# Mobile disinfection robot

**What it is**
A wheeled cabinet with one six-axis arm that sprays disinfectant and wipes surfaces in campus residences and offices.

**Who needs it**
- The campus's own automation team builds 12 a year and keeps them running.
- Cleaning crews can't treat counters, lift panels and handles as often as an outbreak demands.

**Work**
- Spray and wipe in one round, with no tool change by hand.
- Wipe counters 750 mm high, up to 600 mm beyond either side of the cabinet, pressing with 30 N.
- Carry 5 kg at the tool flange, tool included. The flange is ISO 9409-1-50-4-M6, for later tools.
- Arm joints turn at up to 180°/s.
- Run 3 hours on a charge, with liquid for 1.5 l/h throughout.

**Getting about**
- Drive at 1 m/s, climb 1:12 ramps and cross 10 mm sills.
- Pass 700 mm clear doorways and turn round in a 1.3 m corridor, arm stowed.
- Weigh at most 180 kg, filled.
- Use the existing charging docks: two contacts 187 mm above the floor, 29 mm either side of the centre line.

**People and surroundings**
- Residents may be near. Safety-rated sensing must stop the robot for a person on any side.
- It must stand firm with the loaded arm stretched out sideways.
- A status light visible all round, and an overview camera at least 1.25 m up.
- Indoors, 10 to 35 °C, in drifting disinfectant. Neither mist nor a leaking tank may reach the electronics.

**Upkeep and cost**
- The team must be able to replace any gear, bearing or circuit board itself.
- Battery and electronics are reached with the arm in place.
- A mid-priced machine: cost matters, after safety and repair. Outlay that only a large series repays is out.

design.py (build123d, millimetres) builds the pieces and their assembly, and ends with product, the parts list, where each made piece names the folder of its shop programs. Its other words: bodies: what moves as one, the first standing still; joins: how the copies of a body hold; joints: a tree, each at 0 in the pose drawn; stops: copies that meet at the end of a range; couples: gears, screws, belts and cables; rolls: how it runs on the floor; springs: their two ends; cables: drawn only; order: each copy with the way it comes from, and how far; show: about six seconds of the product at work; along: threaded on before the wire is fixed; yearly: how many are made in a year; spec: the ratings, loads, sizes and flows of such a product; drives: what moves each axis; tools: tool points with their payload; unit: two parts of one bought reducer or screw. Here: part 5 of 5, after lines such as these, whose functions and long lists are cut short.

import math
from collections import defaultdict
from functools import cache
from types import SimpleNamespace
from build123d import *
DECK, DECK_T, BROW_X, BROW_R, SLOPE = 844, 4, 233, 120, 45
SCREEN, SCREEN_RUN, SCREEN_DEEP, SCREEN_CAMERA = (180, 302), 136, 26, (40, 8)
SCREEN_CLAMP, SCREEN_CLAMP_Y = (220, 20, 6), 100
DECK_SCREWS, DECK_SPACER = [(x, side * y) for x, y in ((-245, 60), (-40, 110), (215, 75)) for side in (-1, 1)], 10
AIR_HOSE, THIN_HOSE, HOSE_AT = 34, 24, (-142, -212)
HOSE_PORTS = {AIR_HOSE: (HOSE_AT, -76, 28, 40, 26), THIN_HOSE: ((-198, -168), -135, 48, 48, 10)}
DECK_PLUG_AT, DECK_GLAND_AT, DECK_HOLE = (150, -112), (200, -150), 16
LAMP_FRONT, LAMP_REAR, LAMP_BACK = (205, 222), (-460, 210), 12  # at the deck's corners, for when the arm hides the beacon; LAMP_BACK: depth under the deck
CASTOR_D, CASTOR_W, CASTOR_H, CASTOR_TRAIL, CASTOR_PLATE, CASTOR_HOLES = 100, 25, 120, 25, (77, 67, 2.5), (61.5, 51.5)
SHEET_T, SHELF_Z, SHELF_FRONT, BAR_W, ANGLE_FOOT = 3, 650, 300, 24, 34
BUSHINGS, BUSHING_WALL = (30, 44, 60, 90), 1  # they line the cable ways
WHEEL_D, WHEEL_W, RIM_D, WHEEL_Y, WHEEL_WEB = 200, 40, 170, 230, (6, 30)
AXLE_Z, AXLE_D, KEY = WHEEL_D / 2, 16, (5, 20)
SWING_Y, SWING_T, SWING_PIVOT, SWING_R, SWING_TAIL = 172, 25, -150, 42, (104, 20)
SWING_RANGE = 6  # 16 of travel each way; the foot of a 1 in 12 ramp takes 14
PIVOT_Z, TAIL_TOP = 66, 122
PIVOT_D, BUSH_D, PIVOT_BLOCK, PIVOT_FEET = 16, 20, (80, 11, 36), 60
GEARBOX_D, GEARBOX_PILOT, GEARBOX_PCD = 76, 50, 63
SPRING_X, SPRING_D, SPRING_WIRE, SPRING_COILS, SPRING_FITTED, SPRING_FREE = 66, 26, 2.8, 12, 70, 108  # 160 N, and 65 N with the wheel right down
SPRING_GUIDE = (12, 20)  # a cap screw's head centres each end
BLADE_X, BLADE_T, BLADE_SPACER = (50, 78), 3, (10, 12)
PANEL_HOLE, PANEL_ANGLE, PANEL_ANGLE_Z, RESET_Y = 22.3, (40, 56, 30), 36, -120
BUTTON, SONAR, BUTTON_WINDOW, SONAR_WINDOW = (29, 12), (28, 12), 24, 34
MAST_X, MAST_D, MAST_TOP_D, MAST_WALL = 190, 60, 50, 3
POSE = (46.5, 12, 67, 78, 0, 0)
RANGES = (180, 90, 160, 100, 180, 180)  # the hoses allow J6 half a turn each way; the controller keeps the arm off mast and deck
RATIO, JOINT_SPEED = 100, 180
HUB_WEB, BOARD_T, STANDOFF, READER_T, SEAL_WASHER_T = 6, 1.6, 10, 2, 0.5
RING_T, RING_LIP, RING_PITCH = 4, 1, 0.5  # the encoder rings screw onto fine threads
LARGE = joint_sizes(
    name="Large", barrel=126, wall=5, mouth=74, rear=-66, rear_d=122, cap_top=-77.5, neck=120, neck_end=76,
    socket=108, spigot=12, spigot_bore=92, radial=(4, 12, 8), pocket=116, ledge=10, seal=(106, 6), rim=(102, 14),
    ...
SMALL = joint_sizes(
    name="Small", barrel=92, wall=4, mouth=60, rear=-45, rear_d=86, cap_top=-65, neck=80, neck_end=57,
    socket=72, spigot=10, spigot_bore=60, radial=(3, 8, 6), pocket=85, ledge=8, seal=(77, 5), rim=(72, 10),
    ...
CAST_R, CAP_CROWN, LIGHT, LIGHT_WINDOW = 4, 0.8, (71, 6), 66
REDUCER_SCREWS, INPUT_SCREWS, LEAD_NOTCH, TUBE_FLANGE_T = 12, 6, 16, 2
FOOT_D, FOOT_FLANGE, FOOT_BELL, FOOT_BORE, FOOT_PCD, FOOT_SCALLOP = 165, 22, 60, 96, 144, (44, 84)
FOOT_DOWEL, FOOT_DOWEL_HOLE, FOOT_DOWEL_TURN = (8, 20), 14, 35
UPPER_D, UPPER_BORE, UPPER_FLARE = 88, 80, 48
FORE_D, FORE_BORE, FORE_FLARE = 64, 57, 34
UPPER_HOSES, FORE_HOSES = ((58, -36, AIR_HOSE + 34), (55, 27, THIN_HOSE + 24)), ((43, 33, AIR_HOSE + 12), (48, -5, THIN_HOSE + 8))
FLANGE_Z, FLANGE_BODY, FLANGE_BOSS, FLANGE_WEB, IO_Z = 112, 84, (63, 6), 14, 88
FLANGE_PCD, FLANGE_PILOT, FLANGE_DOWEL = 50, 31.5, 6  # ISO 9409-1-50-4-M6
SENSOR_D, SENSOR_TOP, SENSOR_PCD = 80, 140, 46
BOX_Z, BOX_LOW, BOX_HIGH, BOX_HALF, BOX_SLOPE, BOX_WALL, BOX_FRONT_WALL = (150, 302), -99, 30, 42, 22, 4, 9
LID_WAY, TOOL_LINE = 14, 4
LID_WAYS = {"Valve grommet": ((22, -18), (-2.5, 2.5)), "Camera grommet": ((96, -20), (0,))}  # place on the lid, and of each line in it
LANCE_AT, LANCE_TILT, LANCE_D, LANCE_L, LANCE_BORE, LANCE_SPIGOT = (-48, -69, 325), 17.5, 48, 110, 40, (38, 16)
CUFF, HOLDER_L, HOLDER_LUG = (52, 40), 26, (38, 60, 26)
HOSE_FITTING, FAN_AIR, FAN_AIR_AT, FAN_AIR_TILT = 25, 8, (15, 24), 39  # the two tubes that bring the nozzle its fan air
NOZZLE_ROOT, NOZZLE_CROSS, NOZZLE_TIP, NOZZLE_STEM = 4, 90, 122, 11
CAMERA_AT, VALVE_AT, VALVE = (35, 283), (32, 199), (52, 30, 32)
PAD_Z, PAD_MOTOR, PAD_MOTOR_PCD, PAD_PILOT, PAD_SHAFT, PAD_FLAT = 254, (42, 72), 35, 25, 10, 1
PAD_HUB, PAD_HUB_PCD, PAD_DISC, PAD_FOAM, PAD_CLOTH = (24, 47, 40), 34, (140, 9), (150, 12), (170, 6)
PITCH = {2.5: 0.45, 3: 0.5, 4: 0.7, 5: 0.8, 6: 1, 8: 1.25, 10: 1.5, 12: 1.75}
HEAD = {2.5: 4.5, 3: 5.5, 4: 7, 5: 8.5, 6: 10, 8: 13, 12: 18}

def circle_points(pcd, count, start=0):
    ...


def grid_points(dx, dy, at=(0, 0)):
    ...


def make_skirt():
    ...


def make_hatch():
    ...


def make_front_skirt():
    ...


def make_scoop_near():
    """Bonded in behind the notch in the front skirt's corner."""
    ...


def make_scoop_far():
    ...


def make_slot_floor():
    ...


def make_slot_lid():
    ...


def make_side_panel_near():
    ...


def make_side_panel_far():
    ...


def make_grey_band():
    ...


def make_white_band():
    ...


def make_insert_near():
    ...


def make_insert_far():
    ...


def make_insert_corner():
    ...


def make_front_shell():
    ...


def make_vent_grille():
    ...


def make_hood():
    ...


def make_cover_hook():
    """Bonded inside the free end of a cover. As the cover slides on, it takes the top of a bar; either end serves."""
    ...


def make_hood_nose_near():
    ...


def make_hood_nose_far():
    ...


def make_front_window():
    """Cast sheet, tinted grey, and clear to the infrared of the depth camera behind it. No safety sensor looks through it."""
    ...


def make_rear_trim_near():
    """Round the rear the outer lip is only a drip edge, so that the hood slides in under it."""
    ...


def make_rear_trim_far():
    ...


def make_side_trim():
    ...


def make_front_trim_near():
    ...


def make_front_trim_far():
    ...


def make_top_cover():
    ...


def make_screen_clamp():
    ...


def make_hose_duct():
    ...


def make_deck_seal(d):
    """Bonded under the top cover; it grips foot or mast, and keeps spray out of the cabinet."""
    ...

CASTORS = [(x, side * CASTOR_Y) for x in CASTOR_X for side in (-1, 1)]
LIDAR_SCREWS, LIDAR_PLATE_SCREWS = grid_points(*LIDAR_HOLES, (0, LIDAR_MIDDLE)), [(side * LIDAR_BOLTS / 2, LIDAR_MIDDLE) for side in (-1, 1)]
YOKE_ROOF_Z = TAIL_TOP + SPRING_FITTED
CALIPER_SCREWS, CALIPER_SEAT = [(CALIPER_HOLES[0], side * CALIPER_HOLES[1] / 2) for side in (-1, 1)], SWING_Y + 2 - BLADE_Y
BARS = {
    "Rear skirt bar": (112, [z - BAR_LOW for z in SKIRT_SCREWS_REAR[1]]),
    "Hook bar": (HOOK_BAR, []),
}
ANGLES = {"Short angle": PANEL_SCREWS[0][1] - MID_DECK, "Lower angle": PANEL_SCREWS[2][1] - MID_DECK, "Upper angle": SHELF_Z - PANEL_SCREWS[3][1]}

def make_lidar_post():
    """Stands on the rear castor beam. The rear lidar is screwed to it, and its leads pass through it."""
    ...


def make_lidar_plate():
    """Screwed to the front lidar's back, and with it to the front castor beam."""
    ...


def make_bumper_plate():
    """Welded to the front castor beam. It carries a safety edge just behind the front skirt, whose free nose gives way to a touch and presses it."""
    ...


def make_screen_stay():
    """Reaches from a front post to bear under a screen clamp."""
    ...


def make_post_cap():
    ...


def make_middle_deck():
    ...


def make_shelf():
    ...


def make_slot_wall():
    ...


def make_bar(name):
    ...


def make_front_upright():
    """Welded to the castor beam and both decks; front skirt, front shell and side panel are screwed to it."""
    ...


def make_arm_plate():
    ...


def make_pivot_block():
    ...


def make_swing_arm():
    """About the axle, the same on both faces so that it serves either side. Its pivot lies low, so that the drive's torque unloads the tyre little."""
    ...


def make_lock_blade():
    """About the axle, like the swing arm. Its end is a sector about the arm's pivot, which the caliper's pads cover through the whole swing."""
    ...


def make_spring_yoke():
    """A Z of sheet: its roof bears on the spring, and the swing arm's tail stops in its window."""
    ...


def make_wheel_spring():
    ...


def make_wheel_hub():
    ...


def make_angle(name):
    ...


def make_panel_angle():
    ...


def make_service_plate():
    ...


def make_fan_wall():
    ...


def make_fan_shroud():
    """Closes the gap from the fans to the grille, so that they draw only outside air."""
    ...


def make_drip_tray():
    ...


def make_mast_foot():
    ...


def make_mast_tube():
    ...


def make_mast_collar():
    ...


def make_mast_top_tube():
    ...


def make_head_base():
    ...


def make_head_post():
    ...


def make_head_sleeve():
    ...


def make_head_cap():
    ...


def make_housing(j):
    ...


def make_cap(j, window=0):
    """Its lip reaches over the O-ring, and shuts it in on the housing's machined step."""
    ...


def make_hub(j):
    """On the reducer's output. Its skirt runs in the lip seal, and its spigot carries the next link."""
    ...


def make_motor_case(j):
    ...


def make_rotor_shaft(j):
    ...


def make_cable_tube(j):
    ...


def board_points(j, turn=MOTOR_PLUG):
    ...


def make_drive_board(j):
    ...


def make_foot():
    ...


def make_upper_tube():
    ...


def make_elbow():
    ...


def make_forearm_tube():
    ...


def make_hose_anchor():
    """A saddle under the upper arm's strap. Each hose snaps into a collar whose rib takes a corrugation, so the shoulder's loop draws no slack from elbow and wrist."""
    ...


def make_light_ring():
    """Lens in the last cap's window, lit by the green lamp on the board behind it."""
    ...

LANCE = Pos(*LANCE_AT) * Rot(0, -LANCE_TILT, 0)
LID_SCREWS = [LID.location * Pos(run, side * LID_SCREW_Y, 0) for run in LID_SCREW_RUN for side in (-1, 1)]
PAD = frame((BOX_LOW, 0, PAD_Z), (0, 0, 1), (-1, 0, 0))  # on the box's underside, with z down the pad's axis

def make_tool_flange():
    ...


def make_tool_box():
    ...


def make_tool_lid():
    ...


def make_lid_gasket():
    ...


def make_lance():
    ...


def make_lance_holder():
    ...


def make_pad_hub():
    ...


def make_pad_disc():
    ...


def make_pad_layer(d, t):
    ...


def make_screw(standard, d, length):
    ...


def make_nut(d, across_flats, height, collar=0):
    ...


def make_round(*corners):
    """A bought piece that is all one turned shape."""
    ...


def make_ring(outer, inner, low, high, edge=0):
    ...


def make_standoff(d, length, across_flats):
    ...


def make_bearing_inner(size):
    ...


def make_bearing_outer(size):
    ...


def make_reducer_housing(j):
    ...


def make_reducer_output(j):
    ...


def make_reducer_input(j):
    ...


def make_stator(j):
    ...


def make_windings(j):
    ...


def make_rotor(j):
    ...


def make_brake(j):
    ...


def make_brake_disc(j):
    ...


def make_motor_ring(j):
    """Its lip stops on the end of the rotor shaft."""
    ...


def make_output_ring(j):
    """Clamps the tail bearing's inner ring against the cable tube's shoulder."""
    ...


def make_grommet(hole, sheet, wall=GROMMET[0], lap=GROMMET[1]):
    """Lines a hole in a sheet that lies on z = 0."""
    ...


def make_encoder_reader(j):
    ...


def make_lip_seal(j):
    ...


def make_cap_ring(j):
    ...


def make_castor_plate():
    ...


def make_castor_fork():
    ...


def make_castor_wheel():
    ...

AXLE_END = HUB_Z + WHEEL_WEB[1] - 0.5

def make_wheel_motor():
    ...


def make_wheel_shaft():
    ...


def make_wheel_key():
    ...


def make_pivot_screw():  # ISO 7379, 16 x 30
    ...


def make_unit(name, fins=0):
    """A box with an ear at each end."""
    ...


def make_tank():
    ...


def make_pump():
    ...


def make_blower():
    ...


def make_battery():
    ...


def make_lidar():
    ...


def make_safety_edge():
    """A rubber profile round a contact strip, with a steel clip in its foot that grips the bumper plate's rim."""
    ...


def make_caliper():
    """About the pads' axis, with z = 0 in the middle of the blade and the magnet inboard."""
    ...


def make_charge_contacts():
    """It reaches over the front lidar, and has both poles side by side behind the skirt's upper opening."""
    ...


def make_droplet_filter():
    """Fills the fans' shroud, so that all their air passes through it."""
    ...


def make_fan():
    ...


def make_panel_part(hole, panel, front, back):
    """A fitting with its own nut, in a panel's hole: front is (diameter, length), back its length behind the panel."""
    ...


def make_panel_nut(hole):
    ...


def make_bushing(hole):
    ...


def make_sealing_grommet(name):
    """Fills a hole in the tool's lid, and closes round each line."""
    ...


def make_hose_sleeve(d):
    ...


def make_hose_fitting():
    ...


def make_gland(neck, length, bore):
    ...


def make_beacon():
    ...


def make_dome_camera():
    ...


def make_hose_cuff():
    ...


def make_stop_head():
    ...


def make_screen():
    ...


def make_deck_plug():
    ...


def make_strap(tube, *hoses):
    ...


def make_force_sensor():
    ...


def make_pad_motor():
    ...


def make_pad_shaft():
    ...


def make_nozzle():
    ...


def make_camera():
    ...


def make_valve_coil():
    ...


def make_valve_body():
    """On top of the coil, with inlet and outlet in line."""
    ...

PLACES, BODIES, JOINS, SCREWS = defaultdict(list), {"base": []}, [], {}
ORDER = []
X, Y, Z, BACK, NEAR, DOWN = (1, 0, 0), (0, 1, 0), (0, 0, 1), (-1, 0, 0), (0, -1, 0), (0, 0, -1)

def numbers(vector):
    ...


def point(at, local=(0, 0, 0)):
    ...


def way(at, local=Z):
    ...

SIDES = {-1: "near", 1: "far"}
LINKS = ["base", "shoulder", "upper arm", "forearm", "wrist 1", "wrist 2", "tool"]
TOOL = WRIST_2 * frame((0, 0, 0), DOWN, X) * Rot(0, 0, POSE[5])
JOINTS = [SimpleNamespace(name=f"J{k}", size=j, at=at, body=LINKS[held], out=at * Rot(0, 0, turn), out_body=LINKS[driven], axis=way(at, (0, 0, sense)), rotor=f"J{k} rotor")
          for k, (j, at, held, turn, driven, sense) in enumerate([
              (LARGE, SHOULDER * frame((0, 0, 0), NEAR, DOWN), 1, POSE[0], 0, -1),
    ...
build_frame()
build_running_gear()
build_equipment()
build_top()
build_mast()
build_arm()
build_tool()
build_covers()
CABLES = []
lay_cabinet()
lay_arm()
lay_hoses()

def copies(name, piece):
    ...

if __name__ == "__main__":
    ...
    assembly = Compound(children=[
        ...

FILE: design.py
        *copies("Bumper plate", make_bumper_plate()),  # Bumper plate
        *copies("Lidar post", make_lidar_post()),  # Lidar post
        *copies("Panel angle", make_panel_angle()),  # Panel angle
        *copies("Middle deck", make_middle_deck()),  # Middle deck
        *copies("Slot wall", make_slot_wall()),  # Slot wall
        *copies("Shelf", make_shelf()),  # Shelf
        *copies("Post cap", make_post_cap()),  # Post cap
        *copies("Screen stay", make_screen_stay()),  # Screen stay
        *copies("Front upright", make_front_upright()),  # Front upright
        *copies("Rear skirt bar", make_bar("Rear skirt bar")),  # Rear skirt bar
        *copies("Hook bar", make_bar("Hook bar")),  # Hook bar
        *copies("Short angle", make_angle("Short angle")),  # Short angle
        *copies("Lower angle", make_angle("Lower angle")),  # Lower angle
        *copies("Upper angle", make_angle("Upper angle")),  # Upper angle
        *copies("Bushing 60", make_bushing(60)),  # Bushing 60
        *copies("Bushing 30", make_bushing(30)),  # Bushing 30
        *copies("Bushing 90", make_bushing(90)),  # Bushing 90
        *copies("Bushing 44", make_bushing(44)),  # Bushing 44
        *copies("Castor plate", make_castor_plate()),  # Castor plate
        *copies("Castor fork", make_castor_fork()),  # Castor fork
        *copies("Castor wheel", make_castor_wheel()),  # Castor wheel
        *copies("Cap screw M8x20", make_screw("ISO4762", 8, 20)),  # Cap screw M8x20
        *copies("Lock nut M8", make_nut(8, 13, 6.8, 2.4)),  # Lock nut M8
        *copies("Wheel driver", make_unit("Wheel driver", 5)),  # Wheel driver
        *copies("Cap screw M3x8", make_screw("ISO4762", 3, 8)),  # Cap screw M3x8
        *copies("Pivot block", make_pivot_block()),  # Pivot block
        *copies("Cap screw M5x16", make_screw("ISO4762", 5, 16)),  # Cap screw M5x16
        *copies("Swing arm", make_swing_arm()),  # Swing arm
        *copies("Pivot bush", make_round((PIVOT_D + 0.03, 0.1), (26, 0.1), (26, 1), (BUSH_D + 0.04, 1), (BUSH_D + 0.04, 29.9, 0.5), (PIVOT_D + 0.03, 29.9))),  # Pivot bush
        *copies("Wheel motor", make_wheel_motor()),  # Wheel motor
        *copies("Wheel shaft", make_wheel_shaft()),  # Wheel shaft
        *copies("Cap screw M5x35", make_screw("ISO4762", 5, 35)),  # Cap screw M5x35
        *copies("Blade spacer", make_ring(BLADE_SPACER[0], 6.4, 0, BLADE_SPACER[1])),  # Blade spacer
        *copies("Lock blade", make_lock_blade()),  # Lock blade
        *copies("Cap screw M6x30", make_screw("ISO4762", 6, 30)),  # Cap screw M6x30
        *copies("Lock caliper", make_caliper()),  # Lock caliper
        *copies("Wheel key", make_wheel_key()),  # Wheel key
        *copies("Wheel hub", make_wheel_hub()),  # Wheel hub
        *copies("Tyre", make_round((RIM_D, 0), (WHEEL_D, 0, -5), (WHEEL_D, WHEEL_W, -5), (RIM_D, WHEEL_W))),  # Tyre
        *copies("Wheel washer", make_ring(28, 6.4, 0, 3)),  # Wheel washer
        *copies("Cap screw M6x14", make_screw("ISO4762", 6, 14)),  # Cap screw M6x14
        *copies("Pivot screw", make_pivot_screw()),  # Pivot screw
        *copies("Wheel spring", make_wheel_spring()),  # Wheel spring
        *copies("Spring yoke", make_spring_yoke()),  # Spring yoke
        *copies("Cap screw M5x10", make_screw("ISO4762", 5, 10)),  # Cap screw M5x10
        *copies("Cap screw M12x20", make_screw("ISO4762", *SPRING_GUIDE)),  # Cap screw M12x20
        *copies("Lock nut M12", make_nut(12, 18, 10.8, 3.6)),  # Lock nut M12
        *copies("Battery", make_battery()),  # Battery
        *copies("Cap screw M5x8", make_screw("ISO4762", 5, 8)),  # Cap screw M5x8
        *copies("Charging contacts", make_charge_contacts()),  # Charging contacts
        *copies("Cap screw M5x12", make_screw("ISO4762", 5, 12)),  # Cap screw M5x12
        *copies("Lidar", make_lidar()),  # Lidar
        *copies("Lidar plate", make_lidar_plate()),  # Lidar plate
        *copies("Safety edge", make_safety_edge()),  # Safety edge
        *copies("Ultrasonic sensor", make_panel_part(PANEL_HOLE, SHEET_T, SONAR, 40)),  # Ultrasonic sensor
        *copies("Ultrasonic sensor nut", make_panel_nut(PANEL_HOLE)),  # Ultrasonic sensor nut
        *copies("Nose camera", make_camera()),  # Nose camera
        *copies("Sunk screw M3x8", make_screw("ISO10642", 3, 8)),  # Sunk screw M3x8
        *copies("Drip tray", make_drip_tray()),  # Drip tray
        *copies("Tank", make_tank()),  # Tank
        *copies("Cap screw M3x40", make_screw("ISO4762", 3, 40)),  # Cap screw M3x40
        *copies("Pump", make_pump()),  # Pump
        *copies("Cap screw M3x6", make_screw("ISO4762", 3, 6)),  # Cap screw M3x6
        *copies("Blower", make_blower()),  # Blower
        *copies("Hose cuff", make_hose_cuff()),  # Hose cuff
        *copies("Inertial sensor", make_unit("Inertial sensor")),  # Inertial sensor
        *copies("Service plate", make_service_plate()),  # Service plate
        *copies("Isolator", make_panel_part(22.3, SHEET_T, (44, 30), 40)),  # Isolator
        *copies("Isolator nut", make_panel_nut(22.3)),  # Isolator nut
        *copies("Service socket", make_panel_part(22.3, SHEET_T, (30, 12), 40)),  # Service socket
        *copies("Service socket nut", make_panel_nut(22.3)),  # Service socket nut
        *copies("Reset button", make_panel_part(22.3, SHEET_T, BUTTON, 40)),  # Reset button
        *copies("Reset button nut", make_panel_nut(22.3)),  # Reset button nut
        *copies("Release switch", make_panel_part(22.3, SHEET_T, (29, 22), 40)),  # Release switch
        *copies("Release switch nut", make_panel_nut(22.3)),  # Release switch nut
        *copies("Fill coupling", make_panel_part(16.3, SHEET_T, (24, 22), 40)),  # Fill coupling
        *copies("Fill coupling nut", make_panel_nut(16.3)),  # Fill coupling nut
        *copies("Fan wall", make_fan_wall()),  # Fan wall
        *copies("Fan", make_fan()),  # Fan
        *copies("Fan shroud", make_fan_shroud()),  # Fan shroud
        *copies("Cap screw M3x30", make_screw("ISO4762", 3, 30)),  # Cap screw M3x30
        *copies("Droplet filter", make_droplet_filter()),  # Droplet filter
        *copies("Arm controller", make_unit("Arm controller", 8)),  # Arm controller
        *copies("Router", make_unit("Router")),  # Router
        *copies("Computer", make_unit("Computer", 8)),  # Computer
        *copies("Converter", make_unit("Converter", 5)),  # Converter
        *copies("Fuse block", make_unit("Fuse block")),  # Fuse block
        *copies("Output module", make_unit("Output module")),  # Output module
        *copies("Contactor pair", make_unit("Contactor pair")),  # Contactor pair
        *copies("Safety controller", make_unit("Safety controller")),  # Safety controller
        *copies("Brake release", make_unit("Brake release")),  # Brake release
        *copies("Arm plate", make_arm_plate()),  # Arm plate
        *copies("Foot dowel", make_ring(FOOT_DOWEL[0], 0, 0, FOOT_DOWEL[1], 0.8)),  # Foot dowel
        *copies("Button screw M8x25", make_screw("ISO7380", 8, 25)),  # Button screw M8x25
        *copies("Cover standoff", make_standoff(4, DECK_SPACER, 7)),  # Cover standoff
        *copies("Mast foot", make_mast_foot()),  # Mast foot
        *copies("Button screw M5x16", make_screw("ISO7380", 5, 16)),  # Button screw M5x16
        *copies("Top cover", make_top_cover()),  # Top cover
        *copies("Rear trim near", make_rear_trim_near()),  # Rear trim near
        *copies("Side trim", make_side_trim()),  # Side trim
        *copies("Rear trim far", make_rear_trim_far()),  # Rear trim far
        *copies("Front trim near", make_front_trim_near()),  # Front trim near
        *copies("Front trim far", make_front_trim_far()),  # Front trim far
        *copies("Screen", make_screen()),  # Screen
        *copies("Screen clamp", make_screen_clamp()),  # Screen clamp
        *copies("Cap screw M4x12", make_screw("ISO4762", 4, 12)),  # Cap screw M4x12
        *copies("Hood nose near", make_hood_nose_near()),  # Hood nose near
        *copies("Hood nose far", make_hood_nose_far()),  # Hood nose far
        *copies("Front window", make_front_window()),  # Front window
        *copies("Stop button", make_panel_part(22.3, DECK_T, (29.5, 6), 43)),  # Stop button
        *copies("Stop button head", make_stop_head()),  # Stop button head
        *copies("Stop button nut", make_panel_nut(22.3)),  # Stop button nut
        *copies("Deck plug", make_deck_plug()),  # Deck plug
        *copies("Deck plug nut", make_panel_nut(DECK_HOLE + 0.3)),  # Deck plug nut
        *copies("Deck gland", make_gland(DECK_HOLE, DECK_T + 8, 10)),  # Deck gland
        *copies("Deck gland nut", make_panel_nut(DECK_HOLE + 0.3)),  # Deck gland nut
        *copies("Deck lamp", make_panel_part(DECK_HOLE + 0.3, DECK_T, (22, 20), LAMP_BACK)),  # Deck lamp
        *copies("Deck lamp nut", make_panel_nut(DECK_HOLE + 0.3)),  # Deck lamp nut
        *copies("Hose duct", make_hose_duct()),  # Hose duct
        *copies("Hose sleeve 34", make_hose_sleeve(AIR_HOSE)),  # Hose sleeve 34
        *copies("Hose sleeve 24", make_hose_sleeve(THIN_HOSE)),  # Hose sleeve 24
        *copies("Foot seal", make_deck_seal(FOOT_D)),  # Foot seal
        *copies("Mast seal", make_deck_seal(MAST_D)),  # Mast seal
        *copies("Duct gland", make_gland(11.8, 10, 8)),  # Duct gland
        *copies("Button screw M4x10", make_screw("ISO7380", 4, 10)),  # Button screw M4x10
        *copies("Mast tube", make_mast_tube()),  # Mast tube
        *copies("Sunk screw M4x10", make_screw("ISO10642", 4, 10)),  # Sunk screw M4x10
        *copies("Mast collar", make_mast_collar()),  # Mast collar
        *copies("Mast top tube", make_mast_top_tube()),  # Mast top tube
        *copies("Set screw M5x8", make_screw("ISO4026", 5, 8)),  # Set screw M5x8
        *copies("Beacon", make_beacon()),  # Beacon
        *copies("Head base", make_head_base()),  # Head base
        *copies("Head post", make_head_post()),  # Head post
        *copies("Dome camera", make_dome_camera()),  # Dome camera
        *copies("Head sleeve", make_head_sleeve()),  # Head sleeve
        *copies("Head cap", make_head_cap()),  # Head cap
        *copies("Foot", make_foot()),  # Foot
        *copies("Cap screw M8x35", make_screw("ISO4762", 8, 35)),  # Cap screw M8x35
        *copies("Large housing", make_housing(LARGE)),  # Large housing
        *copies("Large motor case", make_motor_case(LARGE)),  # Large motor case
        *copies("Large stator", make_stator(LARGE)),  # Large stator
        *copies("Large windings", make_windings(LARGE)),  # Large windings
        *copies("Large reducer output", make_reducer_output(LARGE)),  # Large reducer output
        *copies("Large reducer input", make_reducer_input(LARGE)),  # Large reducer input
        *copies("Large reducer housing", make_reducer_housing(LARGE)),  # Large reducer housing
        *copies("Large rotor shaft", make_rotor_shaft(LARGE)),  # Large rotor shaft
        *copies("Large rotor", make_rotor(LARGE)),  # Large rotor
        *copies("Cap screw M4x20", make_screw("ISO4762", 4, 20)),  # Cap screw M4x20
        *copies("Large lip seal", make_lip_seal(LARGE)),  # Large lip seal
        *copies("Large hub", make_hub(LARGE)),  # Large hub
        *copies("Cap screw M4x10", make_screw("ISO4762", 4, 10)),  # Cap screw M4x10
        *copies("Large cable tube", make_cable_tube(LARGE)),  # Large cable tube
        *copies("Large rotor bearing inner", make_bearing_inner(LARGE.bearing)),  # Large rotor bearing inner
        *copies("Large rotor bearing outer", make_bearing_outer(LARGE.bearing)),  # Large rotor bearing outer
        *copies("Large tail bearing inner", make_bearing_inner(LARGE.tail_bearing)),  # Large tail bearing inner
        *copies("Large tail bearing outer", make_bearing_outer(LARGE.tail_bearing)),  # Large tail bearing outer
        *copies("Large brake", make_brake(LARGE)),  # Large brake
        *copies("Large brake disc", make_brake_disc(LARGE)),  # Large brake disc
        *copies("Cap screw M3x20", make_screw("ISO4762", 3, 20)),  # Cap screw M3x20
        *copies("Large motor encoder ring", make_motor_ring(LARGE)),  # Large motor encoder ring
        *copies("Large output encoder ring", make_output_ring(LARGE)),  # Large output encoder ring
        *copies("Large encoder reader", make_encoder_reader(LARGE)),  # Large encoder reader
        *copies("Board standoff", make_standoff(3, STANDOFF, 5.5)),  # Board standoff
        *copies("Large drive board", make_drive_board(LARGE)),  # Large drive board
        *copies("Large board grommet", make_grommet(LARGE.board[1], BOARD_T)),  # Large board grommet
        *copies("Large cap ring", make_cap_ring(LARGE)),  # Large cap ring
        *copies("Large cap", make_cap(LARGE)),  # Large cap
        *copies("Large sealing washer", make_ring(HEAD[LARGE.cap_screw[0]], LARGE.cap_screw[0] + 0.1, 0, SEAL_WASHER_T)),  # Large sealing washer
        *copies("Cap screw M3x16", make_screw("ISO4762", 3, 16)),  # Cap screw M3x16
        *copies("Sunk screw M4x12", make_screw("ISO10642", 4, 12)),  # Sunk screw M4x12
        *copies("Upper arm tube", make_upper_tube()),  # Upper arm tube
        *copies("Elbow", make_elbow()),  # Elbow
        *copies("Forearm tube", make_forearm_tube()),  # Forearm tube
        *copies("Small housing", make_housing(SMALL)),  # Small housing
        *copies("Small motor case", make_motor_case(SMALL)),  # Small motor case
        *copies("Small stator", make_stator(SMALL)),  # Small stator
        *copies("Small windings", make_windings(SMALL)),  # Small windings
        *copies("Small reducer output", make_reducer_output(SMALL)),  # Small reducer output
        *copies("Small reducer input", make_reducer_input(SMALL)),  # Small reducer input
        *copies("Small reducer housing", make_reducer_housing(SMALL)),  # Small reducer housing
        *copies("Small rotor shaft", make_rotor_shaft(SMALL)),  # Small rotor shaft
        *copies("Small rotor", make_rotor(SMALL)),  # Small rotor
        *copies("Small lip seal", make_lip_seal(SMALL)),  # Small lip seal
        *copies("Small hub", make_hub(SMALL)),  # Small hub
        *copies("Cap screw M3x10", make_screw("ISO4762", 3, 10)),  # Cap screw M3x10
        *copies("Small cable tube", make_cable_tube(SMALL)),  # Small cable tube
        *copies("Small rotor bearing inner", make_bearing_inner(SMALL.bearing)),  # Small rotor bearing inner
        *copies("Small rotor bearing outer", make_bearing_outer(SMALL.bearing)),  # Small rotor bearing outer
        *copies("Small tail bearing inner", make_bearing_inner(SMALL.tail_bearing)),  # Small tail bearing inner
        *copies("Small tail bearing outer", make_bearing_outer(SMALL.tail_bearing)),  # Small tail bearing outer
        *copies("Small brake", make_brake(SMALL)),  # Small brake
        *copies("Small brake disc", make_brake_disc(SMALL)),  # Small brake disc
        *copies("Cap screw M3x12", make_screw("ISO4762", 3, 12)),  # Cap screw M3x12
        *copies("Small motor encoder ring", make_motor_ring(SMALL)),  # Small motor encoder ring
        *copies("Small output encoder ring", make_output_ring(SMALL)),  # Small output encoder ring
        *copies("Small encoder reader", make_encoder_reader(SMALL)),  # Small encoder reader
        *copies("Small drive board", make_drive_board(SMALL)),  # Small drive board
        *copies("Small board grommet", make_grommet(SMALL.board[1], BOARD_T)),  # Small board grommet
        *copies("Small cap ring", make_cap_ring(SMALL)),  # Small cap ring
        *copies("Small cap", make_cap(SMALL)),  # Small cap
        *copies("Small sealing washer", make_ring(HEAD[SMALL.cap_screw[0]], SMALL.cap_screw[0] + 0.1, 0, SEAL_WASHER_T)),  # Small sealing washer
        *copies("Cap screw M2.5x20", make_screw("ISO4762", 2.5, 20)),  # Cap screw M2.5x20
        *copies("Lamp cap", make_cap(SMALL, LIGHT_WINDOW)),  # Lamp cap
        *copies("Light ring", make_light_ring()),  # Light ring
        *copies("Hose anchor", make_hose_anchor()),  # Hose anchor
        *copies("Upper arm strap", make_strap(UPPER_D, *UPPER_HOSES)),  # Upper arm strap
        *copies("Forearm strap", make_strap(FORE_D, *FORE_HOSES)),  # Forearm strap
        *copies("Tool flange", make_tool_flange()),  # Tool flange
        *copies("Sunk screw M3x12", make_screw("ISO10642", 3, 12)),  # Sunk screw M3x12
        *copies("Tool socket", make_round((0, -7), (8, -7), (8, 0), (12, 0), (12, 4, 0.5), (6, 4), (6, 1), (0, 1))),  # Tool socket
        *copies("Flange dowel", make_ring(FLANGE_DOWEL, 0, 0, 16, 0.6)),  # Flange dowel
        *copies("Force sensor", make_force_sensor()),  # Force sensor
        *copies("Cap screw M6x22", make_screw("ISO4762", 6, 22)),  # Cap screw M6x22
        *copies("Tool box", make_tool_box()),  # Tool box
        *copies("Cap screw M5x20", make_screw("ISO4762", 5, 20)),  # Cap screw M5x20
        *copies("Hose fitting", make_hose_fitting()),  # Hose fitting
        *copies("Hose fitting nut", make_panel_nut(HOSE_FITTING + 0.3)),  # Hose fitting nut
        *copies("Pad motor", make_pad_motor()),  # Pad motor
        *copies("Pad shaft", make_pad_shaft()),  # Pad shaft
        *copies("Pad hub", make_pad_hub()),  # Pad hub
        *copies("Pad disc", make_pad_disc()),  # Pad disc
        *copies("Sunk screw M3x14", make_screw("ISO10642", 3, 14)),  # Sunk screw M3x14
        *copies("Pad foam", make_pad_layer(*PAD_FOAM)),  # Pad foam
        *copies("Pad cloth", make_pad_layer(*PAD_CLOTH)),  # Pad cloth
        *copies("Set screw M4x8", make_screw("ISO4026", 4, 8)),  # Set screw M4x8
        *copies("Tool lid", make_tool_lid()),  # Tool lid
        *copies("Lid gasket", make_lid_gasket()),  # Lid gasket
        *copies("Valve grommet", make_sealing_grommet("Valve grommet")),  # Valve grommet
        *copies("Camera grommet", make_sealing_grommet("Camera grommet")),  # Camera grommet
        *copies("Wrist camera", make_camera()),  # Wrist camera
        *copies("Valve coil", make_valve_coil()),  # Valve coil
        *copies("Valve body", make_valve_body()),  # Valve body
        *copies("Cap screw M4x30", make_screw("ISO4762", 4, 30)),  # Cap screw M4x30
        *copies("Tapping screw 2.9x13", make_screw("TAPPING", 2.9, 13)),  # Tapping screw 2.9x13
        *copies("Lance holder", make_lance_holder()),  # Lance holder
        *copies("Lance", make_lance()),  # Lance
        *copies("Nozzle", make_nozzle()),  # Nozzle
        *copies("Tapping screw 3.9x16", make_screw("TAPPING", 3.9, 16)),  # Tapping screw 3.9x16
        *copies("Hood", make_hood()),  # Hood
        *copies("Cover hook", make_cover_hook()),  # Cover hook
        *copies("Button screw M5x8", make_screw("ISO7380", 5, 8)),  # Button screw M5x8
        *copies("Front shell", make_front_shell()),  # Front shell
        *copies("Vent grille", make_vent_grille()),  # Vent grille
        *copies("Insert corner", make_insert_corner()),  # Insert corner
        *copies("Insert near", make_insert_near()),  # Insert near
        *copies("Side panel near", make_side_panel_near()),  # Side panel near
        *copies("Insert far", make_insert_far()),  # Insert far
        *copies("Side panel far", make_side_panel_far()),  # Side panel far
        *copies("Grey band", make_grey_band()),  # Grey band
        *copies("White band", make_white_band()),  # White band
        *copies("Skirt", make_skirt()),  # Skirt
        *copies("Slot floor", make_slot_floor()),  # Slot floor
        *copies("Hatch", make_hatch()),  # Hatch
        *copies("Slot lid", make_slot_lid()),  # Slot lid
        *copies("Front skirt", make_front_skirt()),  # Front skirt
        *copies("Scoop near", make_scoop_near()),  # Scoop near
        *copies("Scoop far", make_scoop_far()),  # Scoop far
    ])

# ======== The product

STEEL, STAINLESS, ALU, CAST, BAR = "mild steel S235", "stainless steel 304", "aluminium 6061-T6", "aluminium A356", "alloy steel 42CrMo4"
WHITE, GREY, RED, BLACK, SILVER = "#efece6 paint", "#77797c paint", "#6d1f27 paint", "#1b1b1d paint", "#b9bbbe aluminium"


def made(material, finish, *names):
    return {name: {"folder": name.lower().replace(" ", "_"), "material": material, "finish": finish} for name in names}


def bought(name, material, finish, grams, threads=()):
    return {"bought": name, "material": material, "finish": finish, "grams": grams, **({"threads": list(threads)} if threads else {})}


def tapped(d, points, start, stop, male=False, pitch=None):
    return [{"male": male, "d": d, "pitch": pitch or PITCH[d], "from": numbers((x, y, start)), "to": numbers((x, y, stop))} for x, y in points]


def fitting(name, label, finish, grams, hole, panel):
    d, centre = hole - 0.3, [(0, 0)]
    return {name: bought(label, "pa6", finish, grams, tapped(round(d), centre, 0, -panel - 8, True, 1.5)),
            name + " nut": bought(f"panel nut M{round(d)}x1.5", "brass", "nickel", 5, tapped(round(d), centre, 0, -5, False, 1.5))}

def joint_pieces(j):
    n, g = j.name, j.grams
    reducer = f"{j.gear} hollow strain wave reducer size {j.size} with crossed roller bearing, {RATIO} to 1, {j.rated} N m lasting, {j.peak} N m peak"
    motor = f"frameless torque motor {j.stator} x {j.stack}, bore {j.rotor_bore}, 48 V, {j.motor_nm} N m, wound for {j.nm_per_amp} N m/A rms"
    brake = f"spring-applied hollow brake {j.brake_nm} N m, 24 V, {j.brake[0]} x {j.brake[1]}"
    encoder = f"dual magnetic encoder {j.motor_ring} and {j.output_ring}, absolute 18 bit, 3.3 V"
    bearings = {f"{n} {kind} bearing {ring}": bought("ball bearing {} x {} x {}, shielded".format(*size), "bearing steel", "bright steel", round(size[2] * (size[1] ** 2 - size[0] ** 2) / 480))
                for kind, size in (("rotor", j.bearing), ("tail", j.tail_bearing)) for ring in ("inner", "outer")}
    return {
        **made(CAST, RED, f"{n} housing"),
        **made(ALU, SILVER, f"{n} cap", f"{n} hub", f"{n} motor case", f"{n} cable tube"),
        **made(BAR, "blackened steel", f"{n} rotor shaft"),
        **made("FR4", "green", f"{n} drive board"),
        f"{n} reducer housing": bought(reducer, "alloy steel", "grey steel", g[0]),
        f"{n} reducer output": bought(reducer, "bearing steel", "bright steel", g[1], tapped(j.out_screw[0], circle_points(j.out_pcd, REDUCER_SCREWS), j.output, j.output - 1.5 * j.out_screw[0])),
        f"{n} reducer input": bought(reducer, "alloy steel", "bright steel", g[2], tapped(3, circle_points(j.in_pcd, INPUT_SCREWS), j.input, j.input + 4.5)),
        f"{n} stator": bought(motor, "laminated silicon steel", "steel", g[3]),
        f"{n} windings": bought(motor, "copper, potted", "copper", g[4]),
        f"{n} rotor": bought(motor, "steel ring with neodymium magnets", "nickel", g[5]),
        f"{n} brake": bought(brake, "steel", "zinc steel", g[6], tapped(3, board_points(j), j.brake_low, j.brake_low + 6)),
        f"{n} brake disc": bought(brake, "friction lining on steel", "brown plastic", round(g[6] / 10)),
        f"{n} motor encoder ring": bought(encoder, "magnetised steel", "blackened steel", round(g[7] / 3), tapped(j.bearing[0], CENTRE, j.tail + RING_T, j.tail + RING_LIP, pitch=RING_PITCH)),
        f"{n} output encoder ring": bought(encoder, "magnetised steel", "blackened steel", round(g[7] / 4), tapped(j.tail_bearing[0], CENTRE, j.tail + RING_T, j.tail, pitch=RING_PITCH)),
        f"{n} encoder reader": bought(encoder, "potted circuit board", "black plastic", round(g[7] / 2)),
        f"{n} board grommet": bought(f"cable grommet for a {j.board[1]} mm hole in {BOARD_T} mm sheet", "silicone", "black rubber", 1),
        f"{n} lip seal": bought(f"rotary lip seal {j.seal[0]} x {j.pocket} x {j.seal[1]}", "rubber NBR", "black rubber", 12),
        f"{n} sealing washer": bought(f"sealing washer {j.cap_screw[0]} x {HEAD[j.cap_screw[0]]} x {SEAL_WASHER_T}", "pa6", "white plastic", 0.01),
        f"{n} cap ring": {"bought": f"ORING {j.rebate}x{j.cord}", "material": "rubber NBR", "finish": "black rubber"},
        **bearings}


CASTOR = f"low plate swivel castor {CASTOR_D}, polyurethane tread, {CASTOR_H} high, for 100 kg"
WHEEL_MOTOR = "servo gear motor 48 V 200 W, planetary gearbox 30 to 1, with brake and encoder"
PAD_DRIVE = "brushless planetary gear motor 42 with its driver, 24 V 25 W, 1.2 N m at 150 rpm, sealed 10 mm shaft in two ball bearings"
STOP_BUTTON = "low mushroom emergency stop 40, for a 22 mm hole, two opening contacts"
SPRAY_VALVE = "two-way solenoid valve 24 V 4 W, shut without power, 6 bar, for 4 mm tube"
DEPTH_CAMERA = "depth camera 90 x 30 x 28, USB 5 V"
CENTRE = [(0, 0)]
PIECES = {
    **made(STEEL, BLACK, "Chassis plate", "Castor beam", "Rear post", "Front post", "Post cap", "Middle deck", "Shelf", "Slot wall", *BARS, *ANGLES, "Front upright", "Battery rail", "Screen stay", "Spring yoke", "Service plate", "Fan wall"),
    **made(STEEL, BLACK, "Gusset", "Lock plate", "Bumper plate", "Lidar post", "Lidar plate", "Panel angle"),
    **made(STAINLESS, "stainless steel", "Lock blade"),
    **made(ALU, SILVER, "Arm plate", "Pivot block", "Swing arm", "Wheel hub", "Mast foot", "Mast tube", "Mast collar", "Mast top tube", "Foot", "Lamp cap", "Tool flange"),
    **made(ALU, "#9a9c9f aluminium", "Upper arm tube", "Forearm tube"),
    **made(ALU, "#202022 aluminium", "Head base", "Head post", "Pad hub"),
    **made(ALU, "#a3b0b8 aluminium", "Lance"),
    **made(CAST, "#9a9c9f paint", "Elbow"),
    **made("spring steel", "steel", "Wheel spring"),
    **made("ABS", WHITE, "Skirt", "Front skirt", "Front shell", "Slot floor", "Side panel near", "Side panel far", "White band", "Hood", "Top cover"),
    **made("ABS", GREY, "Grey band"),
    **made("PA12", WHITE, "Hatch", "Scoop near", "Scoop far", "Insert near", "Insert far", "Insert corner", "Hood nose near", "Hood nose far", "Head cap"),
    **made("PA12", GREY, "Rear trim near", "Rear trim far", "Side trim", "Front trim near", "Front trim far"),
    **made("PA12", "#a5a5a2 paint", "Vent grille", "Tool box", "Tool lid"),
    **made("PA12", "black plastic", "Hose duct", "Hose anchor", "Lance holder", "Screen clamp", "Cover hook", "Drip tray", "Fan shroud"),
    **made("rubber EPDM", "black rubber", "Foot seal", "Mast seal", "Lid gasket"),
    **made("PA12", "#43161b paint", "Slot lid"),
    **made("PA12", "#d3d43c paint", "Pad disc"),
    **made("resin", "clear", "Head sleeve"),
    **made("acrylic", "#a5a5a2 translucent plastic", "Front window"),
    **made("PETG", "#7df0b4 plastic", "Light ring"),
    **made("foam", "#3f8f55 foam", "Pad foam"),
    **made("felt", "#e6ebe6 felt", "Pad cloth"),
    **joint_pieces(LARGE),
    **joint_pieces(SMALL),
    "Castor plate": bought(CASTOR, "zinc steel", "zinc steel", 153),
    "Castor fork": bought(CASTOR, "zinc steel", "zinc steel", 240),
    "Castor wheel": bought(CASTOR, "polyurethane", "black rubber", 150),
    "Wheel motor": bought(WHEEL_MOTOR, "steel and aluminium", "black paint", 2900, tapped(5, circle_points(GEARBOX_PCD, 4, 45), 0, -12)),
    "Wheel shaft": bought(WHEEL_MOTOR, "alloy steel", "bright steel", 160, tapped(6, CENTRE, AXLE_END, AXLE_END - 14)),
    "Wheel key": bought("parallel key DIN6885 A 5 x 5 x 20", "steel C45", "bright steel", 4),
    "Tyre": bought("polyurethane tyre 200 x 40, bore 170", "polyurethane on a steel band", "#3a3a3a rubber", 620),
    "Wheel washer": bought("shaft end washer 6.4 x 28 x 3", "steel", "zinc steel", 14),
    "Pivot bush": bought("flanged sintered bush 16 x 20 x 30", "sintered bronze", "bronze", 26),
    "Pivot screw": bought("shoulder screw 16 x 30, M12, ISO 7379, 12.9", "alloy steel", "blackened steel", 98, tapped(12, CENTRE, 0, -18, True)),
    "Blade spacer": bought("spacer sleeve 6.4 x 10 x 12", "steel", "zinc steel", 4),
    "Lock caliper": bought("spring-applied caliper brake for a 3 mm disc, self-centring, holds 200 N, released by 24 V 20 W", "steel", "zinc steel", 1300, tapped(6, CALIPER_SCREWS, CALIPER_SEAT, CALIPER_SEAT - 12)),
    "Battery": bought("lithium iron phosphate battery 48 V 30 Ah, with protection board, thermistor, 60 A fuse, separate charge port, handle and strap, sealed to IP65", "steel case", "#24406e paint", 16000),
    "Wheel driver": bought("two-axis servo driver 48 V 2 x 15 A, with two-channel safe stop (SS1, STO), safe speed outputs, brake outputs 2 x 2 A and an input that feeds them, sealed to IP65", "aluminium", "black paint", 700),
    "Tank": bought("tank 10 litres, with vented cap, dip tube and level switch", "HDPE", "white plastic", 750),
    "Pump": bought("diaphragm dosing pump 24 V 20 W, 6 l/h at 3 bar, with strainer, check valve and relief valve", "PP and EPDM", "black plastic", 650),
    "Blower": bought("brushless blower 24 V 200 W, 200 mbar, with its driver and inlet filter", "aluminium", "grey paint", 1500),
    "Inertial sensor": bought("inertial sensor 5 V, USB", "aluminium", "orange paint", 60),
    "Arm controller": bought("six-axis arm controller 48 V 30 A, with two-channel protective stop and standstill monitor, brake chopper, CAN terminator and a second, 24 V supply input", "aluminium", "dark grey paint", 1700),
    "Router": bought("wireless router 24 V 6 W", "aluminium", "blue paint", 300),
    "Computer": bought("fanless computer 24 V 60 W, with 24 V outputs", "aluminium", "black paint", 1500),
    "Converter": bought("DC converter 48 V to 24 V 20 A, with fused outputs", "aluminium", "aluminium", 850),
    "Fuse block": bought("covered fuse block 58 V, with fuses of 20 A, 20 A and 15 A", "pa6", "black plastic", 180),
    "Output module": bought("bus output module 24 V, four fused outputs 10 A, with level input", "pa6", "green plastic", 220),
    "Contactor pair": bought("two three-pole contactors in series, 48 V DC 25 A, 24 V coils, with mirror contacts and precharge", "pa6", "grey plastic", 600),
    "Safety controller": bought("programmable safety controller 24 V 6 W, twelve two-channel inputs, six two-channel outputs, with monitored reset", "pa6", "yellow plastic", 600),
    "Brake release": bought("buffer module 24 V 4 A, with nickel-metal hydride cells, charger and fuse", "pa6", "grey plastic", 550),
    "Lidar": bought("planar safety lidar 80 x 80 x 95, 270 degrees, 24 V 6 W, with two safe outputs and switched fields", "aluminium and PC", "black plastic", 800, tapped(3, LIDAR_SCREWS, 0, 9)),
    "Safety edge": bought("clip-on safety edge 15 x 25, 150 long, with 8.2 kilohm end resistor", "rubber EPDM", "black rubber", 60),
    "Nose camera": bought(DEPTH_CAMERA, "aluminium", "black paint", 75, tapped(4, CENTRE, 0, 8)),
    "Charging contacts": bought("docking contact block, two poles, 58 V 10 A", "pa6 and brass", "#2b2724 plastic", 420),
    "Fan": bought("axial fan 80 x 80 x 25, 24 V 2 W, 64 m3/h", "PBT", "black plastic", 80),
    "Droplet filter": bought("coarse droplet filter mat 188 x 80 x 10, water-repellent, washable", "polyester", "#e6ebe6 felt", 6),
    "Screen": bought("touch screen 11.6 inch, 24 V 10 W", "glass and aluminium", "#33353c plastic", 1100, tapped(4, grid_points(2 * SCREEN[0] / 3, 2 * SCREEN_CLAMP_Y), -SCREEN_DEEP, 8 - SCREEN_DEEP)),
    **fitting("Isolator", "battery isolator switch 22 mm, 48 V 100 A", "black plastic", 120, 22.3, SHEET_T),
    **fitting("Service socket", "network panel socket 22 mm", "black plastic", 25, 22.3, SHEET_T),
    **fitting("Reset button", "push button 22 mm, one closing contact, 24 V", "black plastic", 25, 22.3, SHEET_T),
    **fitting("Ultrasonic sensor", "wide-cone ultrasonic sensor 22 mm, 110 x 60 degrees, 2 m, 24 V 1 W, with switching output", "black plastic", 40, PANEL_HOLE, SHEET_T),
    **fitting("Release switch", "key switch 22 mm, 24 V 6 A, three positions, sprung back from both sides, with two opening contacts", "black plastic", 60, 22.3, SHEET_T),
    **fitting("Fill coupling", "self-sealing panel coupling for 8 mm tube", "black plastic", 20, 16.3, SHEET_T),
    **fitting("Stop button", STOP_BUTTON, "black plastic", 42, 22.3, DECK_T),
    **fitting("Deck plug", "angled M12 plug in its panel socket", "black plastic", 35, DECK_HOLE + 0.3, DECK_T),
    **fitting("Deck gland", "cable gland M16", "black plastic", 8, DECK_HOLE + 0.3, DECK_T),
    **fitting("Deck lamp", "sealed signal lamp 16 mm, 24 V 0.5 W, in the beacon's colours", "#e6e0d8 plastic", 12, DECK_HOLE + 0.3, DECK_T),
    **fitting("Hose fitting", "conduit fitting M25 for 24 mm conduit", "black plastic", 14, HOSE_FITTING + 0.3, BOX_WALL),
    "Stop button head": bought(STOP_BUTTON, "pa6", "red plastic", 14),
    **{f"Bushing {d}": bought(f"snap-in cable bushing for a {d} mm hole", "pa6", "black plastic", round(d / 30, 1)) for d in BUSHINGS},
    **{f"Hose sleeve {d}": bought(f"sealing sleeve for {d} mm hose", "rubber EPDM", "black rubber", round(d * port[4] / 35)) for d, port in HOSE_PORTS.items()},
    **{name: bought(f"sealing grommet for a {LID_WAY} mm hole, {len(lines)} x {TOOL_LINE} mm", "rubber EPDM", "black rubber", 1) for name, (_, lines) in LID_WAYS.items()},
    "Duct gland": bought("brass cable gland 12", "brass", "nickel", 18),
    "Cover standoff": bought("male-female hexagon standoff M4 x 10 + 6", "brass", "brass", 4, tapped(4, CENTRE, 0, -6, True) + tapped(4, CENTRE, DECK_SPACER, DECK_SPACER - 7)),
    "Board standoff": bought(f"male-female hexagon standoff M3 x {STANDOFF} + 6", "brass", "brass", 2, tapped(3, CENTRE, 0, -6, True) + tapped(3, CENTRE, STANDOFF, STANDOFF - 7)),
    "Beacon": bought("signal beacon 70, 24 V 3 W, for a 50 mm pole", "PC", "#e6e0d8 plastic", 160),
    "Dome camera": bought("dome camera 64, 24 V 3 W", "PC", "#d8d8d8 plastic", 110),
    "Upper arm strap": bought("hook-and-loop strap 12 x 450", "fabric", "black fabric", 8),
    "Forearm strap": bought("hook-and-loop strap 12 x 300", "fabric", "black fabric", 6),
    "Tool socket": bought("sealed M8 panel socket, 4 poles, with cap", "brass", "blackened steel", 6, tapped(8, CENTRE, 0, -7, True, 1)),
    "Foot dowel": {"bought": "ISO2338 {}x{}".format(*FOOT_DOWEL)},
    "Flange dowel": {"bought": "ISO2338 6x16"},
    "Force sensor": bought("six-axis force sensor 80, 200 N, 12 V and CAN with terminator, for ISO 9409-1-50-4-M6", "aluminium", "#1e1a1a paint", 300, tapped(5, circle_points(SENSOR_PCD, 4, 45), SENSOR_TOP, SENSOR_TOP - 9)),
    "Pad motor": bought(PAD_DRIVE, "steel", "zinc steel", 190, tapped(3, circle_points(PAD_MOTOR_PCD, 4, 45), -BOX_WALL, -BOX_WALL - 6)),
    "Pad shaft": bought(PAD_DRIVE, "steel", "bright steel", 10),
    "Wrist camera": bought(DEPTH_CAMERA, "aluminium", "#e2ded8 paint", 75, tapped(4, CENTRE, 0, 8)),
    "Valve coil": bought(SPRAY_VALVE, "PP", "#d4d4d2 plastic", 90, tapped(4, CENTRE, 0, 8) + tapped(10, CENTRE, VALVE[0], VALVE[0] - 8, False, 1)),
    "Valve body": bought(SPRAY_VALVE, "PP and EPDM", "black plastic", 12, tapped(10, CENTRE, 0, -6, True, 1)),
    "Nozzle": bought("air-atomising spray nozzle with extension and fan air, 2 l/h at 200 mbar", "stainless steel 316", "blackened steel", 80),
    "Hose cuff": bought("hose cuff for 34 mm hose", "PVC", "#5d6f78 plastic", 35),
    **{name: {"bought": size, "finish": "stainless steel" if "Sunk" in name else "zinc steel" if "nut" in name else "blackened steel"} for name, size in SCREWS.items()},
}


def hinge(name, on_body, moves, at, axis, **more):
    return {"name": name, "type": "hinge", "on": on_body, "moves": moves, "at": list(at), "axis": list(axis), **more}


HINGES = [hinge(joint.name, LINKS[k], LINKS[k + 1], point(joint.at), joint.axis, range=[-RANGES[k] - POSE[k], RANGES[k] - POSE[k]]) for k, joint in enumerate(JOINTS)]
HINGES += [hinge(joint.rotor, joint.body, joint.rotor, point(joint.at), joint.axis) for joint in JOINTS]
HINGES += [hinge("pad", "tool", "pad", point(TOOL * PAD), way(TOOL * PAD))]
for side, name in SIDES.items():
    HINGES += [hinge(f"{name} swing", "base", f"{name} swing arm", (SWING_PIVOT, side * SWING_Y, PIVOT_Z), Y, range=[-SWING_RANGE, SWING_RANGE]),
               hinge(f"{name} wheel", f"{name} swing arm", f"{name} wheel", (0, side * WHEEL_Y, AXLE_Z), Y)]
for k, (x, y) in enumerate(CASTORS, 1):
    HINGES += [hinge(f"castor {k}", "base", f"castor {k}", (x, y, CASTOR_H), Z), hinge(f"castor wheel {k}", f"castor {k}", f"castor wheel {k}", (x - CASTOR_TRAIL, y, CASTOR_D / 2), Y)]

product = {
    "name": "Disinfection mobile manipulator",
    "yearly": 12,
    "pieces": PIECES,
    "bodies": BODIES,
    "joins": JOINS,
    "joints": HINGES,
    "stops": [{"joint": f"{name} swing", "at": at, "between": [f"Swing arm-{k}", f"Spring yoke-{k}"]} for k, name in enumerate(SIDES.values(), 1) for at in (-SWING_RANGE, SWING_RANGE)],
    "springs": [{"copy": f"Wheel spring-{k}", "from": [f"{name} swing arm", [SPRING_X, side * (SWING_Y + SWING_T / 2), TAIL_TOP]],
                 "to": ["base", [SPRING_X, side * (SWING_Y + SWING_T / 2), YOKE_ROOF_Z]]} for k, (side, name) in enumerate(SIDES.items(), 1)],
    "couples": [{"follows": joint.rotor, "drive": joint.name, "ratio": -RATIO, "between": [joint.input, joint.output], "unit": True} for joint in JOINTS],
    # J2 holds 100 N m with the tool at full reach, and 128 when the tool makes up the whole 5 kg. Its motor gives 2.3 x 100 x 0.7 = 161, and its gear bears 140 lasting
    "drives": [{"joint": joint.name, "by": [joint.stator, joint.magnets], "rated": joint.size.rated, "peak": joint.size.peak, "speed": JOINT_SPEED, "brake": True} for joint in JOINTS]
    + [{"joint": f"{name} wheel", "by": [f"Wheel motor-{k}", f"Wheel shaft-{k}"], "rated": 15, "peak": 40, "speed": 575, "brake": True} for k, name in enumerate(SIDES.values(), 1)]
    + [{"joint": "pad", "by": ["Pad motor-1", "Pad shaft-1"], "rated": 1.2, "peak": 3, "speed": 900}],
    "tools": [{"on": "Tool flange-1", "at": point(TOOL, (0, 0, FLANGE_Z)), "payload_kg": 5}],
    "rolls": {"along": [1, 0, 0], "wheels": [[f"{name} wheel", f"Tyre-{k}"] for k, name in enumerate(SIDES.values(), 1)] + [[f"castor wheel {k}", f"Castor wheel-{k}"] for k in range(1, 5)]},
    "cables": CABLES,
    "order": ORDER,
    "show": [
        {"move": {"roll": -350, "J1": 20, "J2": -32, "J3": 25, "J4": 10}, "seconds": 1.6},
        {"move": {"J1": 45, "J2": 5, "J3": -5, "J4": 12, "J5": 35, "J6": 25}, "seconds": 1.2},
        {"move": {"J1": -10, "J5": -35, "J6": -25}, "seconds": 1.2},
        {"move": {"J2": 22, "J3": 5, "J4": -5, "J5": 0, "J6": 0, "pad": 540}, "seconds": 1.2},
        {"move": {"J1": 45, "pad": 1620}, "seconds": 1.4, "steady": True},
        {"move": {"roll": 0, "J1": 0, "J2": 0, "J3": 0, "J4": 0, "pad": 1800}, "seconds": 1.4},
    ],
    "spec": {"grams": 140000, "volts": 48, "watts": 452, "run_hours": 3,
             "flows": [{"of": "air", "bar": 0.2, "in": point(TOOL * LANCE, (0, 0, 4 - LANCE_L - CUFF[1])), "out": point(TOOL * LANCE, (0, 0, NOZZLE_TIP - 2)), "bore": 2.5}]},
}
